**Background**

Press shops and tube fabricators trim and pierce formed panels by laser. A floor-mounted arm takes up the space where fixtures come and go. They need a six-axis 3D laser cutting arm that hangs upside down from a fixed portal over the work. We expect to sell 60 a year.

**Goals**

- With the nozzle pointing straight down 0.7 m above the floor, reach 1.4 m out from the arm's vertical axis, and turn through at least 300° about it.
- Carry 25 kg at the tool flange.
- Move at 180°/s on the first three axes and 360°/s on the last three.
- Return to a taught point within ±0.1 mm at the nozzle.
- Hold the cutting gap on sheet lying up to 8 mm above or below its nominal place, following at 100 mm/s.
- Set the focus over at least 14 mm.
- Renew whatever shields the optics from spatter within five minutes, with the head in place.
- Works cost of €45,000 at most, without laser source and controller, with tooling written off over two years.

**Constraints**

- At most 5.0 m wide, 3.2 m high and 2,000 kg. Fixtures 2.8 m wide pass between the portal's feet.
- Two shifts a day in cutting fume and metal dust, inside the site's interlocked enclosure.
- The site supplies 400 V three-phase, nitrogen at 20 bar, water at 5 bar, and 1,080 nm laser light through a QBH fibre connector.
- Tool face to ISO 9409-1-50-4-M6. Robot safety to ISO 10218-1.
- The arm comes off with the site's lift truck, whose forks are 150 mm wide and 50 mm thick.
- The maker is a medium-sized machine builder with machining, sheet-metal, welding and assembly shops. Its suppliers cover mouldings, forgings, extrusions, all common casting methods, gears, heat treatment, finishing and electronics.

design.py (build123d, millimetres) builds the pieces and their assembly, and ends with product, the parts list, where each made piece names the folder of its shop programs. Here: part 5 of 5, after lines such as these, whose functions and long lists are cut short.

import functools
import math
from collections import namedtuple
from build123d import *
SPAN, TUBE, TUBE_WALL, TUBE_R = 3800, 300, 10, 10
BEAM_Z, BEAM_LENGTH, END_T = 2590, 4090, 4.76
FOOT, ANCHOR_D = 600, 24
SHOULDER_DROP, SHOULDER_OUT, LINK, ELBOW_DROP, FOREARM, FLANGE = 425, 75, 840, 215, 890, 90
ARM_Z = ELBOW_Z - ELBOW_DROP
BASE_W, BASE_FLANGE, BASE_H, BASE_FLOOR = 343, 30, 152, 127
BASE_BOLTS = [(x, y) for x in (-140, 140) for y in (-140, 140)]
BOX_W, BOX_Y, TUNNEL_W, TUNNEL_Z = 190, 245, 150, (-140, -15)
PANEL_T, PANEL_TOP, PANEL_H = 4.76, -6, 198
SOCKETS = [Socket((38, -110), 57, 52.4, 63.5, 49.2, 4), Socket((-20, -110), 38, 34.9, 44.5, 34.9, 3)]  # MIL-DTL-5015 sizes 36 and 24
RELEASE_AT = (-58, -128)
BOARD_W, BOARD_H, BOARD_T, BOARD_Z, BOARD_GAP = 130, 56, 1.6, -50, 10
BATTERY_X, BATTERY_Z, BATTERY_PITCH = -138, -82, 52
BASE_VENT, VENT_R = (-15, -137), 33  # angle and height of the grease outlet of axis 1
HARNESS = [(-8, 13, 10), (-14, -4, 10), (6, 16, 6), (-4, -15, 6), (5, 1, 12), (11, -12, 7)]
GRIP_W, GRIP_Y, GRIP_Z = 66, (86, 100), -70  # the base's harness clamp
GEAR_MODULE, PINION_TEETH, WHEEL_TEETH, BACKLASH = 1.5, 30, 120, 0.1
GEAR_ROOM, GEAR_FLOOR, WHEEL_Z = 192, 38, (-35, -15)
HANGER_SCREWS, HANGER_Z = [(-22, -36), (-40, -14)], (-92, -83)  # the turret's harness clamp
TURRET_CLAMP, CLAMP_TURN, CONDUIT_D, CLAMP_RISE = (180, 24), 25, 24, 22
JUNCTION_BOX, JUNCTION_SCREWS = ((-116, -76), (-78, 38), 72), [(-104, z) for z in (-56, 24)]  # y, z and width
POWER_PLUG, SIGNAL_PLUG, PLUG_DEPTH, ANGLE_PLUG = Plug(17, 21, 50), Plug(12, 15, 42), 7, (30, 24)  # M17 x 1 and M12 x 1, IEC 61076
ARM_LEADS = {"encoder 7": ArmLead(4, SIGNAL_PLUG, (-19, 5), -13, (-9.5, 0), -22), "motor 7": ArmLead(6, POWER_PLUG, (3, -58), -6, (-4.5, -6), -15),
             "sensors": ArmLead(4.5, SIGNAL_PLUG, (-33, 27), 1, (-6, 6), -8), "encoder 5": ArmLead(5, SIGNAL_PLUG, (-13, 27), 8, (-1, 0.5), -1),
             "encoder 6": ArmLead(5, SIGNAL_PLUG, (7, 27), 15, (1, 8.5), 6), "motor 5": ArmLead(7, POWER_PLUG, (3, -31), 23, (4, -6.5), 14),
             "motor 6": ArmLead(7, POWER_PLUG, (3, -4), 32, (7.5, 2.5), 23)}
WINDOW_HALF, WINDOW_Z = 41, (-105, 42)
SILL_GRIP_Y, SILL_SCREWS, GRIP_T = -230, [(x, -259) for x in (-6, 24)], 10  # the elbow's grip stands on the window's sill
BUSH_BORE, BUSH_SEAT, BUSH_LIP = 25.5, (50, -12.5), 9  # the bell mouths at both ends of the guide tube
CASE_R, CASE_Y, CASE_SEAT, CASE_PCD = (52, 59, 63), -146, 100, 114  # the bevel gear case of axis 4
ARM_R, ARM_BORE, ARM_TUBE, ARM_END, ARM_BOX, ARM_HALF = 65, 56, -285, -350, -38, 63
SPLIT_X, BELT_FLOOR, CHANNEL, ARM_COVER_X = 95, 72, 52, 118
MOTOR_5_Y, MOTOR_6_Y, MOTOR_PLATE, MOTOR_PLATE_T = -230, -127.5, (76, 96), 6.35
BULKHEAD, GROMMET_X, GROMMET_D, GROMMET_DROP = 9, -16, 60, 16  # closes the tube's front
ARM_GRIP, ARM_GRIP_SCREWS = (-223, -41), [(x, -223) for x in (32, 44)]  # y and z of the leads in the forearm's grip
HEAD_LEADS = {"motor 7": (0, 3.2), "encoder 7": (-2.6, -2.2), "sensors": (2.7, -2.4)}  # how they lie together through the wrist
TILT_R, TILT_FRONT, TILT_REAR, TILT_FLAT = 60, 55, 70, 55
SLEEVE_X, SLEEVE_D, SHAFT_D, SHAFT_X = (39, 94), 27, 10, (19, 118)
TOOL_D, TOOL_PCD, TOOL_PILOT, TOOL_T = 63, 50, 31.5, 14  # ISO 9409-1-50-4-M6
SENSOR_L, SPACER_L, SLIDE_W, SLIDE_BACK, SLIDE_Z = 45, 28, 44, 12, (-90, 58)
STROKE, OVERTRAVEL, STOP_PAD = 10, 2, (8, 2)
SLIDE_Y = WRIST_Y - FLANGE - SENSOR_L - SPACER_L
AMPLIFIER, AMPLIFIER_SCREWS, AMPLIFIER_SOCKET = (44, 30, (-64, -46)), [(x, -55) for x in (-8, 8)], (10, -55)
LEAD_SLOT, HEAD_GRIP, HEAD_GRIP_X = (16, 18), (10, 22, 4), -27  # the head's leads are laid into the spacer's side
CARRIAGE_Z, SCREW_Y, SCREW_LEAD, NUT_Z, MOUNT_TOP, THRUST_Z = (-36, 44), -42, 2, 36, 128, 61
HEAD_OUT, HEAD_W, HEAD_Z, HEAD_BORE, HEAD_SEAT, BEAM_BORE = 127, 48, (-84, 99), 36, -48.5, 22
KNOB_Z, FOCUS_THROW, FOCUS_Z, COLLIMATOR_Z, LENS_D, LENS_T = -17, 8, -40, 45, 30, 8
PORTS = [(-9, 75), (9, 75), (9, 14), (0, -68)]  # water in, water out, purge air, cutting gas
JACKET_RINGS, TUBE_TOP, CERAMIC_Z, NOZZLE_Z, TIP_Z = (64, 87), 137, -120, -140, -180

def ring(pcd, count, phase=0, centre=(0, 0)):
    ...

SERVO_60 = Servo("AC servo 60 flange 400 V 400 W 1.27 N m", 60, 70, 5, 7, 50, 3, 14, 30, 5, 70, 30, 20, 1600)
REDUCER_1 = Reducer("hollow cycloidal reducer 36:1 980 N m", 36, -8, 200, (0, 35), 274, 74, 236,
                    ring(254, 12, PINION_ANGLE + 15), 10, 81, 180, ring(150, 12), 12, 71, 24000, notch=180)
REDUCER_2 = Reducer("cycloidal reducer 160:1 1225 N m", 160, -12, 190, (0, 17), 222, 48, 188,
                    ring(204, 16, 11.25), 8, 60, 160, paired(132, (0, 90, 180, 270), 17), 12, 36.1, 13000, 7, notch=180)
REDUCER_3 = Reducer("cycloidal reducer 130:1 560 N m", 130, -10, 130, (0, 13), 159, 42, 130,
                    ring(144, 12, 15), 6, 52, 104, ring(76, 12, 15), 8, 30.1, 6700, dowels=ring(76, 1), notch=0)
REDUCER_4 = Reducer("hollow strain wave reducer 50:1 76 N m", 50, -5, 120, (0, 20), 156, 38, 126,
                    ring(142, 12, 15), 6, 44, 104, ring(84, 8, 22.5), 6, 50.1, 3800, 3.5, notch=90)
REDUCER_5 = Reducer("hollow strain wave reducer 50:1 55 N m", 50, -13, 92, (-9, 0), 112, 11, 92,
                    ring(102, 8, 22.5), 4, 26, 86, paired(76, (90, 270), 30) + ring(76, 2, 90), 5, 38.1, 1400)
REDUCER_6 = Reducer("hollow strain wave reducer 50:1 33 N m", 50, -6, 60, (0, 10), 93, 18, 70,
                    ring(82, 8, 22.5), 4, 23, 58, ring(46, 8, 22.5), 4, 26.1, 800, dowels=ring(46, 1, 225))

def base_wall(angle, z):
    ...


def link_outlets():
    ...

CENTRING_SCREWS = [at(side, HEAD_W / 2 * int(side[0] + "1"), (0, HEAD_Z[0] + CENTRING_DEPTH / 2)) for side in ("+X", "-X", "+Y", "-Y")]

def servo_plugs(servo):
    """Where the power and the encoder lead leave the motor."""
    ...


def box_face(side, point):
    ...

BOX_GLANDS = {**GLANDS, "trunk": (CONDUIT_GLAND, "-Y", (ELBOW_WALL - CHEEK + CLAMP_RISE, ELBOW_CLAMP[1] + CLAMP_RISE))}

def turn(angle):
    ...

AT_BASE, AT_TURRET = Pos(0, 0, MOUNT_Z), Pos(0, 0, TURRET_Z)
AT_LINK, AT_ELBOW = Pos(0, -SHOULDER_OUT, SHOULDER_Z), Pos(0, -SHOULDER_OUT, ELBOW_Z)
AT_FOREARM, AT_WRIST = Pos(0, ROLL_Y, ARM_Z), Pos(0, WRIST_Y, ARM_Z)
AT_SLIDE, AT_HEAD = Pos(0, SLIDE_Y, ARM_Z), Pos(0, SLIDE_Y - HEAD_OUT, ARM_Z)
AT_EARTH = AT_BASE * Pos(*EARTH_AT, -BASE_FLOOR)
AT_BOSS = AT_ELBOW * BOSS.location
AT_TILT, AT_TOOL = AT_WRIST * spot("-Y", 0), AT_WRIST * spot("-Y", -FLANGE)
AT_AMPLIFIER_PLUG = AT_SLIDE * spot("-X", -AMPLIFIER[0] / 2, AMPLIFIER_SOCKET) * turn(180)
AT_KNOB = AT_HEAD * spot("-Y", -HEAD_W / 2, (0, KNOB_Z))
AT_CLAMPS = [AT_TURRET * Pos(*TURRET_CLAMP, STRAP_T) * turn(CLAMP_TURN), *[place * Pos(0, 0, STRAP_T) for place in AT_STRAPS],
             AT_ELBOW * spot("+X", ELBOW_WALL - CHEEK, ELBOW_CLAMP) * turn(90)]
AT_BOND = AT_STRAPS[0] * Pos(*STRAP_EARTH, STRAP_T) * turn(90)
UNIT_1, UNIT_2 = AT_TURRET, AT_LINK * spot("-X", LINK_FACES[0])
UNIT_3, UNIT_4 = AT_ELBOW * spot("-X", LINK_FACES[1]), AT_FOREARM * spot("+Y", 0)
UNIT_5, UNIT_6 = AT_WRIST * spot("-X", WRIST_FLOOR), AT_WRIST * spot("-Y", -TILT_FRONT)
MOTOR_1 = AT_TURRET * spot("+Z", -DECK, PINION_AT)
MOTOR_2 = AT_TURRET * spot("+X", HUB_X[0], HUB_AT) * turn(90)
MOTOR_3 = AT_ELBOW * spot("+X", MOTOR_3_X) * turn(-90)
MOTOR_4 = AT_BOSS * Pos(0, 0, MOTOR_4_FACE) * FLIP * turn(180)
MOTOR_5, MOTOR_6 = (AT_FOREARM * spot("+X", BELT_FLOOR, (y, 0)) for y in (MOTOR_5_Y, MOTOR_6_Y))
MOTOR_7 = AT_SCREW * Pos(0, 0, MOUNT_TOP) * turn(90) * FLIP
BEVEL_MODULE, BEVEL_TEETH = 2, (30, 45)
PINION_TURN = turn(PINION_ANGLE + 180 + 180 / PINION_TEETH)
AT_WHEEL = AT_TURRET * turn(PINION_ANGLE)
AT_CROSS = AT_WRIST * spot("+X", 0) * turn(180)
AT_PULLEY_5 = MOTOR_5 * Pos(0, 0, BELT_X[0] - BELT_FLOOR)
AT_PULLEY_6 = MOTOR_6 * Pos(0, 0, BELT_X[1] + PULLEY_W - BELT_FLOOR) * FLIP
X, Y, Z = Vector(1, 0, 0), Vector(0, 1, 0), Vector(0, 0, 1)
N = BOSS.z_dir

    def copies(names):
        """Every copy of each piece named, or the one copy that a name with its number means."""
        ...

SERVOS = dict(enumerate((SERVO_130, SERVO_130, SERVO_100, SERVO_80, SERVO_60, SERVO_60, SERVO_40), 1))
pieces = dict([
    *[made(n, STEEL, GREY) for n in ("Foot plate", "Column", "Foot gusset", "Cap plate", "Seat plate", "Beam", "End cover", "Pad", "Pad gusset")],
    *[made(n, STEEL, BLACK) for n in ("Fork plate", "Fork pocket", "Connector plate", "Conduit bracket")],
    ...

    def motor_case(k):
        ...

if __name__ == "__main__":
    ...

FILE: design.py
    bodies = {name: copies(names) for name, names in {
        "portal": "Foot plate, Column, Beam, Base",
        "turret": f"Turret, Stop pin, Pin sleeve, Turret grip, Turret grip screw, Turret plug, "
                  f"Motor ring, Post stud, Reducer case 1, Case ring 1, Case screw 1, Gear bearing outer, Tube seal, "
                  f"{motor_case(1)}, Conduit bracket, Bracket screw, Conduit clamp-1, Turret clamp screw, Reducer hub 2, Hub screw 2, Input seal 2, "
                  f"{motor_case(2)}, Cover post, Shoulder cover, Cover washer, Shoulder cover screw",
        "centre gear": "Centre gear, Centre gear screw, Reducer input 1, Gear bearing inner",
        "rotor 1": "Rotor 1, Pinion, Pinion set screw",
        "rotor 2": "Rotor 2, Reducer input 2, Draw screw 2",
        "link": "Main link, Reducer case 2, Case ring 2, Case screw 2, Bumper, Bumper screw, Grease plug, Clamp strap, Strap screw, Conduit clamp-2, "
                "Conduit clamp-3, Link clamp screw, Reducer case 3, Case ring 3, Case screw 3, Bumper sleeve, Link plug, Earth lug-2, Link earth screw",
        "elbow": f"Elbow housing, Reducer hub 3, Hub screw 3, Input seal 3, {motor_case(3)}, Motor can, Can screw, Reducer hub 4, "
                 f"Conduit clamp-4, Elbow clamp screw, Hub screw 4, {motor_case(4)}, Motor hood, Hood screw, Elbow lid, Lid screw, "
                 "Gear cover, Gear cover ring, Gear cover seal, Gear cover plug, Gear cover screw, Pressure ring, Hub dowel, Elbow buffer, "
                 "Buffer sleeve, Buffer screw, Junction box, Junction screw, Power plug, Signal plug, Elbow grip, Elbow grip screw, Cover bush",
        "rotor 3": "Rotor 3, Reducer input 3, Draw screw 3",
        "crown wheel": "Crown wheel, Reducer input 4, Crown shim, Crown clip",
        "rotor 4": "Rotor 4, Pinion shim, Bevel pinion, Bevel set screw",
        "forearm": f"Forearm, Reducer case 4, Case screw 4, Guide tube, Motor plate, Motor plate screw, {motor_case(5)}, {motor_case(6)}, Tilt belt, "
                   "Flange belt, Forearm cover, Forearm cover screw, Wrist body, Joint dowel, Joint screw, Wrist cover, Wrist cover screw, "
                   "Reducer case 5, Case screw 5, Forearm grommet, Cover strip, Tube bush, Forearm grip, Forearm grip screw",
        "tilt pulley": "Tilt pulley, Reducer input 5",
        "rotor 5": "Rotor 5, Motor pulley-1, Hub set screw-1",
        "rotor 6": "Rotor 6, Motor pulley-2, Hub set screw-2",
        "tilt": "Tilt housing, Tail plug, Wrist tube, Reducer hub 5, Hub screw 5, Bearing sleeve, Shaft bearing outer-1, Shaft bearing outer-2, Reducer case 6, "
                "Nose ring, Case screw 6, Tilt plug, Shaft seal",
        "cross shaft": "Cross shaft, Shaft key, Shaft bearing inner-1, Shaft bearing inner-2, Shaft spacer, Cross pulley, Driving mitre, "
                       "Hub set screw-3, Hub set screw-4",
        "mitre": "Driven mitre, Reducer input 6, Mitre shim",
        "flange": "Tool flange, Reducer hub 6, Hub screw 6, Tool dowel, Flange seal, Collision sensor, Sensor screw, Head spacer, Slide frame, Slide screw, "
                  f"Guide rail, Rail screw, Motor mount, Mount screw, Screw bearing outer-1, Screw bearing outer-2, Bearing retainer, "
                  f"Retainer screw, {motor_case(7)}, Flange dowel, Spacer dowel, Rail pin, Mount dowel, Gap amplifier, Amplifier screw, "
                  "Amplifier plug, Head grip",
        "rotor 7": "Rotor 7, Coupling, Coupling screw, Ball screw, Lock nut, Screw bearing inner-1, Screw bearing inner-2",
        "head": "Head body, Carriage, Guide block, Carriage screw, Ball nut, Nut screw, Cheek screw, Collimator cell, Collimator lens, Lens ring-2, "
                "Socket tube, Tube screw, Cover glass-1, Cover glass-2, Fiber socket, Friction ring, Knob plate, Knob plate screw, Glass drawer, "
                "Glass seal, Drawer screw, Nozzle holder, Holder ring, Holder screw, Socket ring, Ceramic ring, Ceramic, Ring nut, Nozzle, "
                "Hose fitting, Gas fitting, Lower jacket ring, Upper jacket ring, Stop pad, Knob stop, Drawer pin, Holder washer, Centring screw, Ceramic pin",
        "focus cell": "Focus cell, Focus lens, Lens ring-1",
        "focus knob": "Focus knob, Focus pin",
    }.items()}

    def join(how, first, others):
        return [[other, copies(first)[0], how] for other in copies(others)]

    # The portal and the fork brackets are MIG fillet welded. The stop pin stands upright in its blind hole, set in retaining compound.
    joins = [
        *join("weld", "Column-1", "Foot plate-1, Cap plate-1"), *join("weld", "Column-2", "Foot plate-2, Cap plate-2"),
        *[[f"Foot gusset-{k + 1}", f"{to}-{k // 4 + 1}", "weld"] for k in range(8) for to in ("Column", "Foot plate")],
        *join("weld", "Beam", "Seat plate-1, Seat plate-2, End cover, Pad, Pad gusset"), *join("weld", "Pad", "Pad gusset"),
        *[[f"Fork pocket-{k + 1}", f"Fork plate-{k // 2 + 1}", "weld"] for k in range(4)],
        *[[f"Beam dowel-{k + 1}", f"{plate} plate-{k // 2 + 1}", "press"] for k in range(4) for plate in ("Cap", "Seat")],
        *join("press", "Base", "Harness tube"), *join("press", "Turret", "Tube seal, Input seal 2"),
        *join("press", "Centre gear", "Gear bearing inner"), *join("press", "Elbow housing", "Input seal 3"),
        *join("press", "Reducer input 5", "Tilt pulley"), *join("press", "Reducer input 6", "Driven mitre"),
        *join("press", "Forearm", "Guide tube, Joint dowel"), *join("press", "Tool flange", "Tool dowel"), *join("press", "Focus knob", "Focus pin"),
        *join("press", "Cross shaft", "Shaft bearing inner-1, Shaft bearing inner-2"),
        *join("press", "Bearing sleeve", "Shaft bearing outer-1, Shaft bearing outer-2, Shaft seal"),
        *join("press", "Motor mount", "Screw bearing outer-1, Screw bearing outer-2"), *join("glue", "Tail plug", "Tilt housing, Wrist tube"),
        *join("glue", "Turret", "Stop pin"), *join("glue", "Stop pin", "Pin sleeve"), *join("glue", "Bumper", "Bumper sleeve"),
        *[[f"Buffer sleeve-{k}", f"Elbow buffer-{k}", "glue"] for k in (1, 2)], *join("glue", "Carriage", "Stop pad"), *join("glue", "Forearm cover", "Cover strip"),
        *join("press", "Reducer hub 3", "Hub dowel"), *join("press", "Reducer hub 6", "Flange dowel"), *join("press", "Gear cover", "Gear cover seal"),
        *join("press", "Tool flange", "Flange seal"), *join("press", "Forearm", "Forearm grommet"), *join("press", "Head spacer", "Spacer dowel"),
        *join("press", "Slide frame", "Rail pin, Mount dowel"), *join("press", "Head body", "Knob stop, Drawer pin"),
        *join("press", "Glass drawer", "Glass seal"), *join("press", "Nozzle holder", "Ceramic pin"),
        *join("glue", "Gear cover", "Cover bush"), *join("glue", "Guide tube", "Tube bush"), *join("press", "Head spacer", "Head grip"),
    ]

    def hinge(name, carrier, moves, frame, axis, reach=None, **more):
        return {"name": name, "type": "hinge", "on": carrier, "moves": moves, "at": list(frame.position), "axis": list(axis),
                **({"range": reach} if reach else {}), **more}

    # The ranges are the controller's; the hard stops of axes 1 to 3 lie beyond them. Within them its zones keep the arm off the portal and
    # the fork pockets, and the head off the forearm. The height slide works within its stroke, and has overtravel up to its pads.
    TRAVEL = STROKE + OVERTRAVEL

    joints = [
        hinge("axis 1", "portal", "turret", UNIT_1 * Pos(0, 0, 30), Z, [-170, 170]),
        hinge("axis 2", "turret", "link", UNIT_2 * Pos(0, 0, 18), -X, [-100, 160]),
        hinge("axis 3", "link", "elbow", UNIT_3 * Pos(0, 0, 16), -X, [-220, 80]),
        hinge("axis 4", "elbow", "forearm", UNIT_4 * Pos(0, 0, 16), -Y, [-200, 200]),
        hinge("axis 5", "forearm", "tilt", UNIT_5, X, [-140, 140]),
        hinge("axis 6", "tilt", "flange", UNIT_6 * Pos(0, 0, 6), -Y, [-270, 270]),
        {"name": "height", "type": "slide", "on": "flange", "moves": "head", "at": [0, SLIDE_Y - SLIDE_BACK - 5, ARM_Z], "axis": list(Z),
         "range": [-TRAVEL, TRAVEL]},
        hinge("centre gear", "turret", "centre gear", AT_WHEEL * Pos(0, 0, -GEAR_FLOOR - 5), Z),
        hinge("rotor 1", "turret", "rotor 1", MOTOR_1, Z), hinge("rotor 2", "turret", "rotor 2", MOTOR_2, X),
        hinge("rotor 3", "elbow", "rotor 3", MOTOR_3, X), hinge("crown wheel", "elbow", "crown wheel", UNIT_4 * Pos(0, 0, 20), -Y),
        hinge("rotor 4", "elbow", "rotor 4", MOTOR_4, N), hinge("tilt pulley", "forearm", "tilt pulley", UNIT_5, X),
        hinge("rotor 5", "forearm", "rotor 5", MOTOR_5, X), hinge("mitre", "tilt", "mitre", UNIT_6, -Y),
        hinge("cross shaft", "tilt", "cross shaft", AT_CROSS * Pos(0, 0, sum(SLEEVE_X) / 2), X), hinge("rotor 6", "forearm", "rotor 6", MOTOR_6, X),
        hinge("rotor 7", "flange", "rotor 7", MOTOR_7, Z),
        hinge("focus knob", "head", "focus knob", AT_KNOB, -Y, [-90, 90], holds_by=["Friction ring-1", "Focus knob-1"]),  # the ring is greased
        {"name": "focus", "type": "slide", "on": "head", "moves": "focus cell", "at": list((AT_HEAD * Pos(0, 0, KNOB_Z)).position), "axis": list(Z),
         "range": [-FOCUS_THROW, FOCUS_THROW]},
    ]

    def geared(follows, drive, ratio, between, **more):
        return {"follows": follows, "drive": drive, "between": copies(between), **({"ratio": ratio} if ratio else {}), **more}

    couples = [
        geared("centre gear", "axis 1", REDUCER_1.ratio, "Reducer input 1, Reducer hub 1", unit=True),
        geared("rotor 1", "centre gear", -WHEEL_TEETH / PINION_TEETH, "Pinion, Centre gear"),
        geared("rotor 2", "axis 2", -REDUCER_2.ratio, "Reducer input 2, Reducer case 2", unit=True),
        geared("rotor 3", "axis 3", -REDUCER_3.ratio, "Reducer input 3, Reducer hub 3", unit=True),
        geared("crown wheel", "axis 4", REDUCER_4.ratio, "Reducer input 4, Reducer case 4", unit=True),
        geared("rotor 4", "crown wheel", -BEVEL_TEETH[1] / BEVEL_TEETH[0], "Bevel pinion, Crown wheel"),
        geared("tilt pulley", "axis 5", -REDUCER_5.ratio, "Reducer input 5, Reducer hub 5", unit=True),
        geared("rotor 5", "tilt pulley", None, "Motor pulley-1, Tilt pulley", belt="Tilt belt-1"),
        geared("mitre", "axis 6", -REDUCER_6.ratio, "Reducer input 6, Reducer hub 6", unit=True),
        # Tilting axis 5 also turns the cross shaft, and motor 6 follows to make up for it; the couples leave that share out
        geared("cross shaft", "mitre", -1, "Driving mitre, Driven mitre"),
        geared("rotor 6", "cross shaft", None, "Motor pulley-2, Cross pulley", belt="Flange belt-1"),
        geared("rotor 7", "height", -360 / SCREW_LEAD, "Ball screw, Ball nut", unit=True),
    ]

    def drive(k, joint, rated, peak, speed, **more):
        return {"joint": joint, "by": [f"Stator {k}-1", f"Rotor {k}-1"], "rated": rated, "peak": peak, "speed": speed, "brake": True, **more}

    # Each rating is the lower of the reducer's own and the motor's through the gearing (80 % efficient, 70 % in the wrist).
    # The output bearings of axes 1 and 4 bear 2450 and 580 N m of tilt in service and twice that in an emergency stop, which alone calls up the
    # peaks of axes 2 and 3 at full reach; the controller's ramps keep within the first figures.
    # The motors give three times their rated torque at peak and run to 6000 rpm. The height slide's amplifier is limited to what its bearings bear.
    drives = [drive(1, "axis 1", 980, 2450, 210), drive(2, "axis 2", 1220, 3060, 210), drive(3, "axis 3", 495, 1400, 265),
              drive(4, "axis 4", 76, 216, 420), drive(5, "axis 5", 55, 127, 420), drive(6, "axis 6", 33, 73, 720, **{"with": "axis 5"}),
              drive(7, "height", 400, 650, 150)]

    # ------------------------------------------------------------ cables
    def course(points):
        """A station with its direction at each point; one that has none runs smoothly between its neighbours."""
        places = [p.position if isinstance(p, Axis) else Vector(p) for p in points]
        ways = [(b - a).normalized() for a, b in zip(places, places[1:])]
        ways = [ways[0], *(a + b for a, b in zip(ways, ways[1:])), ways[-1]]
        return [p if isinstance(p, Axis) else Axis(place, way) for p, place, way in zip(points, places, ways)]

    def lead(d, *legs, finish="black rubber"):
        """A cable through (body, points) legs."""
        carriers, stations = [body for body, points in legs for _ in points], course([p for _, points in legs for p in points])
        return {"d": d, "finish": finish, "through": [[body, list(s.position), list(s.direction)] for body, s in zip(carriers, stations)]}

    def within(frame, *points):
        return [(frame * Pos(Vector(p))).position for p in points]

    def heading(frame, way, *points):
        """Stations that a cable passes in that direction, as in a plug, a grip or a tube."""
        return [Axis(Vector(p), way).located(frame) for p in points]

    def bundled(spine, seat):
        """The stations of the lead that has this seat in a bundle; seats are measured along X at both ends, and the lay is even between."""
        sections = []
        for station in course(spine):
            across, middle = (sections[-1].x_dir, sections[-1].z_dir + station.direction) if sections else (X, station.direction)
            sections.append(Plane(station.position, across - middle * (2 * across.dot(middle) / middle.dot(middle)), station.direction))
        lay = math.degrees(math.atan2(sections[-1].y_dir.X, sections[-1].x_dir.X)) / (len(sections) - 1)
        first, *between, last = (heading(section.location * turn(lay * k), Z, seat)[0] for k, section in enumerate(sections))
        return [first, *(station.position for station in between), last]

    def down_axis_1(k, start, *onward):
        """From the base's rear box through its grip, once round the base in a loose loop, and down the harness tube to the turret's grip."""
        x, y, d = HARNESS[k]
        behind = [*within(AT_BASE, start, BEHIND_GRIP[k]), *heading(AT_BASE, -Y, (x, GRIP_Y[1], GRIP_Z - y))]
        spine = [*heading(AT_BASE, -Y, (0, GRIP_Y[0], GRIP_Z)), *within(AT_BASE, *BASE_LOOP), *heading(AT_BASE, -Z, (0, 0, 3 - BASE_FLOOR))]
        return lead(d, ("portal", [*behind, *bundled(spine, (x, -y))]),
                    ("turret", [*heading(AT_TURRET, -Z, (x, y, HANGER_Z[1]), (x, y, HANGER_Z[0])), *onward]))

    def from_gland(name):
        size, side, point = BOX_GLANDS[name]
        return heading(AT_ELBOW * box_face(side, point).location, Z, (0, 0, size.length))[0]

    def through_axis_4(name, *onward):
        """From its plug on the junction box through the elbow's grip, over the gear case, and along the guide tube to the forearm's grip."""
        run, (y, z) = ARM_LEADS[name], ARM_GRIP
        (u, v), (socket_x, socket_z) = run.tube, run.socket
        bow = [(run.sill + share * (u - run.sill), along - share * v, down) for share, along, down in OVER_CASE]
        elbow = [*heading(AT_ELBOW, -Y, (socket_x, JUNCTION_BOX[0][0] - run.plug.length, socket_z)),
                 *heading(AT_ELBOW, -Z, *((run.sill, SILL_GRIP_Y, WINDOW_Z[0] + up) for up in (GRIP_T, 0))), *within(AT_ELBOW, *bow),
                 *heading(AT_ELBOW, -Y, (u, CASE_Y + BUSH_SEAT[1], v - ELBOW_DROP))]
        forearm = heading(AT_FOREARM, -Y, (u, -20, v), (run.floor, MOTOR_6_Y + 16, z), (run.floor, y + GRIP_T / 2, z), (run.floor, y - GRIP_T / 2, z))
        return lead(run.d, ("elbow", elbow), ("forearm", forearm), *onward)

    def round_motor_5(name, *onward):
        """From the forearm's grip in a half turn round motor 5, and back to its own motor's plug."""
        x, z = ARM_LEADS[name].floor, ARM_GRIP[1]
        half_turn = within(AT_FOREARM, *((x, *ring(2 - 2 * z, 1, angle, (MOTOR_5_Y, 0))[0]) for angle in (225, 180, 135)))
        return through_axis_4(name, ("forearm", [*half_turn, *heading(AT_FOREARM, Y, (x, MOTOR_5_Y, -z)), *onward]))

    def to_head(name, *onward):
        """On through the grommet, the coil and the wrist tube, and out by the grip in the spacer's side."""
        (u, v), out = HEAD_LEADS[name], LEAD_SLOT[1] / 2
        inner, outer = (HEAD_GRIP_X + s * HEAD_GRIP[0] / 2 for s in (1, -1))
        spine = [*heading(AT_FOREARM, -Y, (GROMMET_X, ARM_TUBE + 1, -GROMMET_DROP)), *within(AT_FOREARM, *COIL), *heading(AT_WRIST, -Y, (0, TILT_REAR + 2, 0))]
        under_motor = within(AT_FOREARM, (ARM_LEADS[name].floor, MOTOR_5_Y - 21, ARM_GRIP[1] + 7))
        *slack, tail = bundled(spine, (u, v))
        head = [*heading(AT_SLIDE, -Y, (u, out - inner, v)), *heading(AT_SLIDE, -X, (inner, out - u, v), (outer, out - u, v)), *onward]
        return through_axis_4(name, ("forearm", [*under_motor, *slack]), ("tilt", [tail]), ("flange", head))

    def plug(motor, k, which):
        return within(motor, servo_plugs(SERVOS[k])[which])[0]

    POWER, SIGNAL = ((-s.at[0], BOX_Y + PANEL_T - 20, s.at[1]) for s in SOCKETS)
    BOARD = BOX_Y - BOARD_GAP - BOARD_T
    TAILS = (16, 190, -46)  # the trunk's signal cable parts here for the board's J8, J5 and J7
    CONDUIT_START = (62, 84, -126)
    saddles = [heading(place, -Y, (CLAMP_RISE, 14, CLAMP_RISE), (CLAMP_RISE, -14, CLAMP_RISE)) for place in AT_CLAMPS]
    # The leads' ways inside base, elbow and forearm, and the coil that is the slack for axes 5 and 6
    BEHIND_GRIP = [(x, 176, z) for x, z in ((-26, -102), (-32, -86), (-24, -73), (-19, -37), (-9, -87), (17, -47))]
    BASE_LOOP = [(12, 48, -64), (58, 6, -49), (77, -48, -38), (50, -89, -31), (3, -92, -27), (-29, -59, -34), (-26, -14, -62)]
    OVER_CASE = [(0.15, -214, -131), (0.35, -150, -135), (0.5, -132, -159), (0.7, -128, -196)]  # how far the leads have gathered, y and z
    COIL = [(-8, -314, -29), *((x, -328 - 10 * k, z) for k, (x, z) in enumerate((3 * ring(60, 6, -60, (-8, 0)))[:14])), (20, -471, 9)]
    # Rails, all from the cabinet, which fuses them, and whose two-channel stop circuit takes the torque off the amplifiers
    # and lets the brakes close:
    #   400 V three-phase, from amplifiers 1 to 6, power socket: motors 1 and 2, 7.3 A and 22 A peak, on six 23 A contacts;
    #     3, 11 A; 4, 6 A; 5 and 6, 3.5 A peak, on 13 A contacts
    #   48 V, protective extra-low voltage, from the height controller's amplifier, power socket: motor 7, limited to 2.5 A, by a screened lead of its own
    #   protective earth, the seventh 23 A contact: the lug in the base, and through its bolts the portal; turret, elbow, forearm and head by their
    #     motors' earth cores; the main link by a bonding core in the conduit to a lug of its own; nothing over 48 V passes the wrist
    #   24 V 5 A, brake outputs 1 to 7, power socket or brake release socket: each brake by its motor's power lead
    #   24 V 0.2 A and the encoder bus, signal socket: encoder board, which makes 5.1 V 0.7 A of it for encoders 1 and 2 by their leads and 3 to 7
    #     by the trunk; the trunk's supply pair drops 0.09 V, and encoder 7, the farthest, gets 4.9 V
    #   6 V from the battery case: through a fuse and a blocking diode on the encoder board, which keeps the encoders' turn counters
    #   24 V 0.1 A, two safety inputs: collision sensor; 24 V 0.1 A and the height controller's 0 to 10 V input: gap amplifier, which has the
    #     nozzle on a short coaxial lead; all eight cores by the signal socket, the board's J6 and J7, the trunk and the sensor lead
    # The trunk is a 12 mm power cable (4 x 0.75, 12 x 0.5 and 6 x 0.25 mm2, earth 2.5, all insulated for 600 V) and a 7 mm signal cable (2 x 0.75 and
    # 19 x 0.14 mm2) in a conduit of 20 bore. It ends on the junction box's sockets and on the box's fixed leads, which plug into motors 3 and 4.
    # Three screened leads reach the head: motor 7 (4 x 0.34 and 2 x 0.14 mm2), its encoder (5 x 0.14) and the sensors (8 x 0.14). They are threaded
    # from the head backwards with only their contacts crimped on, and get their plugs' housings in the elbow; so do those of motors 5 and 6.
    # All leads that pass an axis are torsion cable for 360 degrees a metre each way. Between their grips they have 0.59 m at axis 1, 0.58 m at axis 4
    # and 0.77 m at axis 6, which gives 290, 350 and 350.
    # The fiber, water and gas lines come with the laser source and the chiller, and are left out with them.
    cables = [
        lead(8, ("portal", within(AT_BASE, SIGNAL, (18, 198, -106), (12, 188, -86), (8, 206, -68), (8, BOARD, -66)))),
        lead(4.5, ("portal", [*within(AT_BASE, POWER, (-42, 185, -104), (-44, 110, -92), (-44, 56, -88), (-44, 38, -100)), *within(AT_EARTH, (-10, 0, 12))]),
             finish="green plastic"),
        lead(5, ("portal", within(AT_BASE, (-RELEASE_AT[0], BOX_Y - 9, RELEASE_AT[1]), (52, 205, -122), (5, 185, -118), (-36, 200, -116), (-38, POWER[1], -116)))),
        lead(4, ("portal", within(AT_BASE, (BATTERY_X + 56, 0, BATTERY_Z), (-62, 20, -76), (-52, 130, -60), (-46, 205, -64), (-46, BOARD, -66)))),
        lead(4, ("portal", within(AT_BASE, SIGNAL, (26, 196, -106), (36, 188, -86), (40, 206, -68), (40, BOARD, -66)))),
        down_axis_1(0, POWER, *within(AT_TURRET, (-5, 22, -119), (12, 52, -151), (10, 62, -170)), plug(MOTOR_1, 1, 0)),
        down_axis_1(1, POWER, *within(AT_TURRET, (-21, -10, -114), (-42, -28, -125)), plug(MOTOR_2, 2, 0) + Vector(5, 11, -7)),
        down_axis_1(2, (-50, BOARD, -34), *within(AT_TURRET, (6, 24, -126), (24, 54, -174), (6, 67, -257)), plug(MOTOR_1, 1, 1)),
        down_axis_1(3, (-30, BOARD, -34), *within(AT_TURRET, (-15, -21, -114), (-57, -34, -115), (-132, -54, -115)), plug(MOTOR_2, 2, 1)),
        down_axis_1(4, POWER, *within(AT_TURRET, (11, 14, -125), (32, 47, -140), CONDUIT_START)),
        down_axis_1(5, TAILS, *within(AT_TURRET, (16, 0, -117), (33, 45, -126), CONDUIT_START)),
        *[lead(4, ("portal", within(AT_BASE, (x, BOARD, -34), (x, BOARD - 18, -35), TAILS))) for x in (-11, 12, 40)],
        # The conduit climbs behind the turret's ear, inboard of the plane that the main link sweeps, and clears the link at its bumper.
        lead(CONDUIT_D, ("turret", [*within(AT_TURRET, CONDUIT_START, (67, 164, -67), (86, 176, -5), (122, 138, 42)), *saddles[0], *within(AT_TURRET, (222, -58, 8))]),
             ("link", [*within(AT_LINK, (238, -66, 160), (260, -88, 98), (275, -50, 46), (276, 50, 26), (273, 112, -12)), *saddles[1],
                       *within(AT_LINK, (275, 174, -350), (270, 164, -552)), *saddles[2], *within(AT_LINK, (248, 102, -802), (238, 40, -846))]),
             ("elbow", [*within(AT_ELBOW, (200, -98, -8), (140, -188, -22), (102, -262, -70), (62, -308, -112), (16, -304, -90),
                                (-8, -266, -52), (-23, -230, -37)), *saddles[3], from_gland("trunk").position])),
        lead(3, ("link", [*within(AT_CLAMPS[1], (CLAMP_RISE - 10, -30, CLAMP_RISE), (-4, -26, 26), (-16, -13, 22)), *within(AT_BOND, (-10, 0, 12))])),
        lead(9, ("elbow", [from_gland("motor 3"), *within(AT_ELBOW, (-28, -18, -60)), plug(MOTOR_3, 3, 0) + Vector(11, -4, 7)])),
        lead(6, ("elbow", [from_gland("encoder 3"), *within(AT_ELBOW, (-55, -29, -61), (-103, -16, -60)), plug(MOTOR_3, 3, 1) + Vector(6, -4, 3)])),
        lead(8, ("elbow", [from_gland("motor 4"), *within(AT_ELBOW, (-23, -174, -86), (-39, -179, -112), (-74, -147, -134), (-90, -140, -143), (-127, -143, -174)),
                           plug(MOTOR_4, 4, 0) + Vector(0, 11, 0)])),
        lead(5, ("elbow", [from_gland("encoder 4"), *within(AT_ELBOW, (-38, -172, -81), (-46, -197, -117), (-69, -215, -125), (-109, -234, -130), (-169, -232, -157)),
                           plug(MOTOR_4, 4, 1) - Vector(0, 7, 0)])),
        round_motor_5("motor 5", Axis(plug(MOTOR_5, 5, 0) + Vector(0, -3.5, 10), -Z)),
        round_motor_5("motor 6", *heading(AT_FOREARM, Y, (BELT_FLOOR + servo_plugs(SERVO_60)[0].Z, MOTOR_6_Y, -ARM_GRIP[1])),
                      Axis(plug(MOTOR_6, 6, 0) + Vector(0, -3.5, 10), -Z)),
        through_axis_4("encoder 5", ("forearm", [*within(AT_FOREARM, (-2, -264, -25), (-10, -266, 26), (-27, -224, 39)), plug(MOTOR_5, 5, 1) + Vector(0, -3, 7)])),
        round_motor_5("encoder 6", *within(AT_FOREARM, (-28, -127, 39)), plug(MOTOR_6, 6, 1) + Vector(0, -3, 7)),
        to_head("motor 7", *within(AT_SLIDE, (-51, 9, 12), (-56, 8, 34), (-36, 3, 78), (-10, -8, 125)), plug(MOTOR_7, 7, 0) - Vector(0, 4, 6.7)),
        to_head("encoder 7", *within(AT_SLIDE, (-60, 15, 22), (-42, -8, 101), (-25, -35, 180)), plug(MOTOR_7, 7, 1) + Vector(4, 0, -6)),
        to_head("sensors", *heading(AT_AMPLIFIER_PLUG, -Y, (0, ANGLE_PLUG[1], ANGLE_PLUG[0]))),
        lead(3, ("flange", within(AT_SLIDE, (-12, 13, AMPLIFIER[2][0]), (-14, 11, -84), (-18, 0, -100), (-26, -45, -108))),
             ("head", within(AT_HEAD, (-28, 30, -118), (-22, 8, -132), (-9, 0, -134)))),
        lead(3, ("flange", within(AT_SLIDE, (6, AMPLIFIER[1], -57), (6, 41, -54), (6, 45, -45), (6, 45, -34.5)))),
    ]

    # ------------------------------------------------------------ order of assembly
    def put(names, way=None, travel=60, **more):
        return {"put": [c for n in names.split(", ") for c in ([n] if n[0] == "@" else copies(n))], **({"from": list(way), "travel": travel} if way else {}), **more}

    def group(name, *steps):
        return {"group": name, "steps": list(steps)}

    def motor(k):
        return put(f"Stator {k}, Rotor {k}, Brake {k}, Encoder {k}")

    def reducer(k):
        return f"Reducer case {k}, Reducer hub {k}, Reducer input {k}"

    def set_in(name, frame):
        return put(name, Plane(frame).y_dir, 20)

    def column(k):
        gussets = [put(f"Foot gusset-{4 * k - 3 + n}", way, 150) for n, way in enumerate((X, Y, -X, -Y))]
        return group(f"column {k}", put(f"Foot plate-{k}"), put(f"Column-{k}", Z), *gussets, put(f"Cap plate-{k}", Z))

    def fork(k, way):
        return [group(f"fork {k}", put(f"Fork plate-{k}"), put(f"Fork pocket-{2 * k - 1}, Fork pocket-{2 * k}", -Z)), put(f"@fork {k}", way)]

    def wrist_motor(k, n, place):
        return [group(f"motor {k}", motor(k), put(f"Motor plate-{n}", X), put(f"Motor screw {k}", -X, 140), put(f"Motor pulley-{n}", X),
                      set_in(f"Hub set screw-{n}", place)), put(f"@motor {k}", X, 180)]

    order = [
        column(1), put("@column 1"), column(2), put("@column 2", Z),
        group("beam", put("Beam"), put("Seat plate-1, Seat plate-2, Pad", -Z), put("Pad gusset-1, Pad gusset-2", -Y), put("Pad gusset-3, Pad gusset-4", Y),
              put("End cover-1", -X), put("End cover-2", X), put("Jack screw", Z)),
        put("Seat shim", Z), put("@beam", Z), put("Beam bolt", Z), put("Beam dowel", Z),
        group("arm",
              put("Turret"), put("Tube seal", Z, 80), put("Input seal 2", X),
              put("Turret plug", -Z),
              # The bearing is pressed on by its inner ring while the gear lies on the press's table; its outer ring slides into the turret.
              group("drive 1", put(reducer(1)), put("Case ring 1", -Z),
                    group("centre gear", put("Centre gear"), put("Gear bearing inner, Gear bearing outer", -Z)),
                    put("@centre gear", -Z), put("Centre gear screw", -Z)),
              put("@drive 1", Z, 100), put("Case screw 1", Z, 80), put("Stop pin", Z), put("Pin sleeve", Z),
              put("Conduit bracket", Z), put("Bracket screw", Z), put("Conduit clamp-1", Z), put("Turret clamp screw", Z),
              group("base", put("Base"), put("Harness tube", Z, 200), put("Earth lug-1", Z, 140), put("Earth screw", Z, 140),
                    put("Base plug", base_wall(*BASE_VENT).z_dir, 20), *fork(1, X), *fork(2, -X),
                    put("Fork screw", -Z), put("Stop block", -Y), put("Stop block screw", -Y),
                    group("panel", put("Connector plate"), put("Power socket, Signal socket, Brake release socket", Y),
                          put("Power socket screw, Signal socket screw", Y), put("Socket nut, Board spacer", -Y), put("Encoder board", -Y), put("Board screw", -Y)),
                    put("@panel", Y), put("Panel screw", Y)),
              put("@base", Z, 200), put("Hub screw 1", Z, 50), put("Base grip", Z, 140), put("Base grip screw", Z, 140),
              put("Battery case", -X, 70), put("Battery screw", -X, 20),
              group("link", put("Main link"),
                    group("drive 2", put("Reducer case 2, Reducer hub 2"), put("Case ring 2", X)), put("@drive 2", -X), put("Case screw 2", -X),
                    group("drive 3", put("Reducer case 3, Reducer hub 3"), put("Case ring 3", X)), put("@drive 3", -X), put("Case screw 3", -X),
                    put("Hub dowel", -X), *[put(f"Link plug-{k}", outlet.z_dir, 20) for k, outlet in enumerate(link_outlets(), 1)],
                    put("Bumper", -X), put("Bumper sleeve", -X), put("Bumper screw", -X), put("Grease plug, Clamp strap", X), put("Strap screw", X),
                    put("Conduit clamp-2, Conduit clamp-3", X), put("Link clamp screw", X), put("Earth lug-2", X), put("Link earth screw", X)),
              put("@link", X), put("Hub screw 2", -X), put("Turret grip", -Z, 260), put("Turret grip screw", -Z, 260),
              group("motor 2", motor(2), put("Reducer input 2", X), put("Draw screw 2", X)), put("@motor 2", -X, 220), put("Motor screw 2", -X, 40),
              group("motor 1", motor(1), put("Motor ring", Z), put("Pinion", Z), set_in("Pinion set screw", PINION_TURN)),
              put("@motor 1", -Z, 80), put("Motor screw 1", -Z, 40),
              put("Post stud", -X, 30), put("Cover post", -X, 30), put("Shoulder cover", -X, 300), put("Cover washer", -X), put("Shoulder cover screw", -X),
              group("elbow", put("Elbow housing"), put("Input seal 3, Elbow buffer", X), put("Buffer sleeve", X), put("Buffer screw", X),
                    put("Junction box", path=[[16, 0, 0], [0, -230, 0]]), put("Junction screw", -X),
                    *[put(name, path=[[30, 0, 0], [0, -120, 0]]) for name in ("Conduit clamp-4", "Elbow clamp screw")]),
              put("@elbow", -X), put("Pressure ring", -X, 140), put("Hub screw 3", -X, 140),
              group("motor 3", motor(3), put("Reducer input 3", X), put("Draw screw 3", X)), put("@motor 3", -X, 200), put("Motor screw 3", -X, 140),
              put("Motor can", -X, 120), put("Can screw", -X, 30),
              group("forearm", put("Forearm"), put("Guide tube", Y), put("Tube bush", path=[[0, -30, 0], [GROMMET_X, 0, 0], [0, -320, 0]]),
                    put("Forearm grip", path=[[0, 0, 30], [140, 0, 0]]), put("Forearm grip screw", -Z),
                    put("Joint dowel", -Y), put(reducer(4), Y, 180), put("Case screw 4", Y)),
              put("@forearm", -Y, 180), put("Hub screw 4", Y, 160), put("Crown shim-1", Y, 140), put("Crown wheel", Y, 140),
              put("Crown shim-2", Y, 140), put("Crown clip", Y, 140),
              group("motor 4", motor(4), put("Pinion shim", -N), put("Bevel pinion", -N), set_in("Bevel set screw", AT_BOSS * turn(-90))), put("@motor 4", N, 110),
              put("Motor screw 4", N, 80), put("Motor hood", N, 110), put("Hood screw", N, 30),
              group("gear cover", put("Gear cover"), put("Gear cover seal, Gear cover ring", -Y), put("Gear cover plug, Cover bush", Y)),
              put("@gear cover", Y), put("Gear cover screw", Y), put("Power plug, Signal plug", -Y, 160),
              put("Elbow grip", Z), put("Elbow grip screw", Z), put("Elbow lid", Y), put("Lid screw", Y),
              put("Forearm grommet", -Y, 20), put("Wrist body", -Y), put("Joint screw", -Y, 40),
              group("drive 5", put(reducer(5)), put("Tilt pulley", X)), put("@drive 5", X), put("Case screw 5", X),
              # The first bearing is pressed up to the shaft's collar, then into the sleeve by its outer ring; the second goes in by both rings.
              group("cartridge", put("Bearing sleeve"), put("Shaft seal", -X),
                    group("cross shaft", put("Cross shaft"), put("Shaft bearing inner-1, Shaft bearing outer-1", X, 90)), put("@cross shaft", -X, 90),
                    put("Shaft bearing inner-2, Shaft bearing outer-2", X), put("Shaft key-1", Plane(AT_CROSS).x_dir, 10),
                    put("Driving mitre", -X), set_in("Hub set screw-4", AT_CROSS)),
              put("@cartridge", -X, 90), group("tilt", put("Tilt housing"), put("Tail plug", Y), put("Wrist tube", -Y, 140),
                    put("Tilt plug-1", Z, 20), put("Tilt plug-2", -Z, 20)),
              put("@tilt", -X), put("Hub screw 5", -X, 120),
              group("drive 6", put(reducer(6)), put("Mitre shim", Y), put("Driven mitre", Y), put("Flange dowel", -Y)),
              put("@drive 6", -Y, 100), put("Nose ring", -Y), put("Case screw 6", -Y),
              group("flange", put("Tool flange"), put("Flange seal", Y)), put("@flange", -Y), put("Hub screw 6, Tool dowel", -Y),
              # The endless belts are slipped over their pulleys while the motor plates are slack
              *wrist_motor(5, 1, AT_PULLEY_5), put("Tilt belt", in_place="wound"), *wrist_motor(6, 2, AT_PULLEY_6),
              put("Shaft spacer", X), put("Shaft key-2", Plane(AT_CROSS).x_dir, 10), put("Cross pulley", X),
              set_in("Hub set screw-3", AT_CROSS), put("Motor plate screw", X), put("Flange belt", in_place="wound"),
              put("Forearm cover", X), put("Forearm cover screw", X), put("Cover strip", X),
              put("Wrist cover", X), put("Wrist cover screw", X), put("Guide sleeve", Z), put("Base shim", Z)),
        put("@arm", -Z),
        # The base bolts are tightened with a ratchet and a hexagon bit, or from below with axis 1 turned aside.
        *[put(f"{name}-{k + 1}", path=[[0, 0, -70], [0, 3 * y, 0]]) for k, (x, y) in enumerate(BASE_BOLTS) for name in ("Base washer", "Base bolt")],
        put("Collision sensor", -Y), put("Sensor screw", -Y), group("spacer", put("Head spacer"), put("Spacer dowel, Head grip", -Y)), put("@spacer", -Y),
        # The slide is built and tried on the bench, its rail pushed against the two pins; its screws go in through the carriage.
        group("slide", put("Slide frame"), put("Rail pin", -Y), put("Mount dowel", Z), put("Gap amplifier", Y), put("Amplifier screw", Y),
              put("Guide rail, Guide block", -Y), put("Rail screw-1, Rail screw-2", -Y, aside={"Guide block-1": [0, 0, 20]}),
              put("Rail screw-3, Rail screw-4", -Y, aside={"Guide block-1": [0, 0, -20]}),
              group("carriage", put("Carriage"), put("Stop pad-1, Stop pad-2", -Z), put("Stop pad-3, Stop pad-4", Z)),
              put("@carriage", -Y), put("Carriage screw", -Y, 100), put("Ball screw, Ball nut", Z, 80), put("Nut screw", Z),
              put("Motor mount", Z), put("Mount screw", Z), put("Screw bearing inner-1, Screw bearing outer-1", Z, 80),
              put("Screw bearing inner-2, Screw bearing outer-2", Z, 80), put("Bearing retainer", Z, 70), put("Retainer screw", Z, 70),
              put("Lock nut-1", Z, 70), put("Lock nut-2", Z, 70), put("Coupling", Z),
              {**motor(7), "from": list(Z), "travel": 40}, put("Motor screw 7", Z, 130), put("Coupling screw", X, 30)),
        put("@slide", -Y), put("Slide screw", -Y, 160), put("Amplifier plug", -X, 20),
        group("head", put("Head body"), put("Knob stop", -X), put("Drawer pin", Y),
              group("focus", put("Focus cell"), put("Focus lens", -Z), put("Lens ring-1", -Z)), put("@focus", Z, 160),
              group("collimator", put("Collimator cell"), put("Collimator lens", -Z), put("Lens ring-2", -Z), put("Upper jacket ring", -Z),
                    put("Lower jacket ring", -Z)), put("@collimator", Z, 70),
              put("Socket tube", Z), put("Tube screw", Z), put("Socket ring", Z), put("Cover glass-1", Z), put("Fiber socket", Z),
              group("knob", put("Focus knob"), put("Focus pin", Y)), put("@knob", -Y), put("Friction ring", -Y), put("Knob plate", -Y), put("Knob plate screw", -Y),
              group("drawer", put("Glass drawer"), put("Cover glass-2", -Z), put("Glass seal", -Z)), put("@drawer", -Y), put("Drawer screw", -Y),
              group("holder", put("Nozzle holder"), put("Holder ring", Z), put("Ceramic pin", -Z)), put("@holder", -Z),
              put("Holder washer", -Z), put("Holder screw", -Z), *[put(f"Centring screw-{k}", place.z_dir, 20) for k, place in enumerate(CENTRING_SCREWS, 1)],
              put("Ceramic ring", -Z), put("Ceramic", -Z), put("Ring nut", -Z), put("Nozzle", -Z), put("Hose fitting, Gas fitting", X)),
        put("@head", -Y), put("Cheek screw", -X),
    ]

    def pose(*values, seconds=1):
        return {"move": dict(zip(("axis 1", "axis 2", "axis 3", "axis 4", "axis 5", "axis 6", "height"), values)), "seconds": seconds}

    def in_head(*point):
        return list(within(AT_HEAD, point)[0])

    product = {
        "name": "Inverted 3D laser cutting arm on a portal",
        "yearly": 60,
        "pieces": pieces, "bodies": bodies, "joins": joins, "joints": joints, "couples": couples, "drives": drives,
        "stops": [{"joint": "height", "at": -TRAVEL, "between": ["Stop pad-1", "Slide frame-1"]},
                  {"joint": "height", "at": TRAVEL, "between": ["Stop pad-3", "Motor mount-1"]},
                  *[{"joint": "focus knob", "at": end, "between": ["Focus knob-1", "Knob stop-1"]} for end in (-90, 90)]],
        "loops": [{"between": ["focus cell", "focus knob"], "type": "slot", "at": in_head(FOCUS_THROW, -16, KNOB_Z), "axis": list(Y), "along": list(X)}],
        "tools": [{"on": "Tool flange-1", "at": list(AT_TOOL.position), "payload_kg": 25}],
        "cables": cables, "order": order,
        "show": [pose(-35, 10, -22, 0, -12, 0, 8), pose(-35, 18, -34, 0, -16, 35, -10, seconds=0.8), pose(-12, 30, -34, 25, -30, 10, 0),
                 pose(14, 30, -34, -25, -30, -10, 10), pose(38, 18, -34, 0, -16, -35, -6), pose(12, -10, -8, 0, 10, 0, 4), pose(0, 0, 0, 0, 0, 0, 0)],
        # Sixteen M20 anchors, with levelling nuts and grout, hold it to the floor, inside a light-tight, interlocked enclosure; both come with the site.
        "stands": False, "mounted": copies("Foot plate"),
        "spec": {"size": [SPAN + FOOT, None, BEAM_Z + TUBE], "grams": 1550000, "volts": 400,
                 "mates": [["Tool flange-1", f"PCD {TOOL_PCD}"]],
                 "loads": [{"on": "Pad-1", "newtons": 6000, "way": list(-Z)}, {"on": "Tool flange-1", "newtons": 250, "way": list(-Z)}],
                 "flows": [{"of": "nitrogen", "bar": 20, "in": in_head(HEAD_W / 2 + 16, *PORTS[3]), "out": in_head(0, 0, TIP_Z + 2), "bore": 1.8},
                           {"of": "water", "bar": 5, "in": in_head(HEAD_W / 2 + 16, *PORTS[0]), "out": in_head(HEAD_W / 2 + 16, *PORTS[1]), "bore": 2}]},
    }
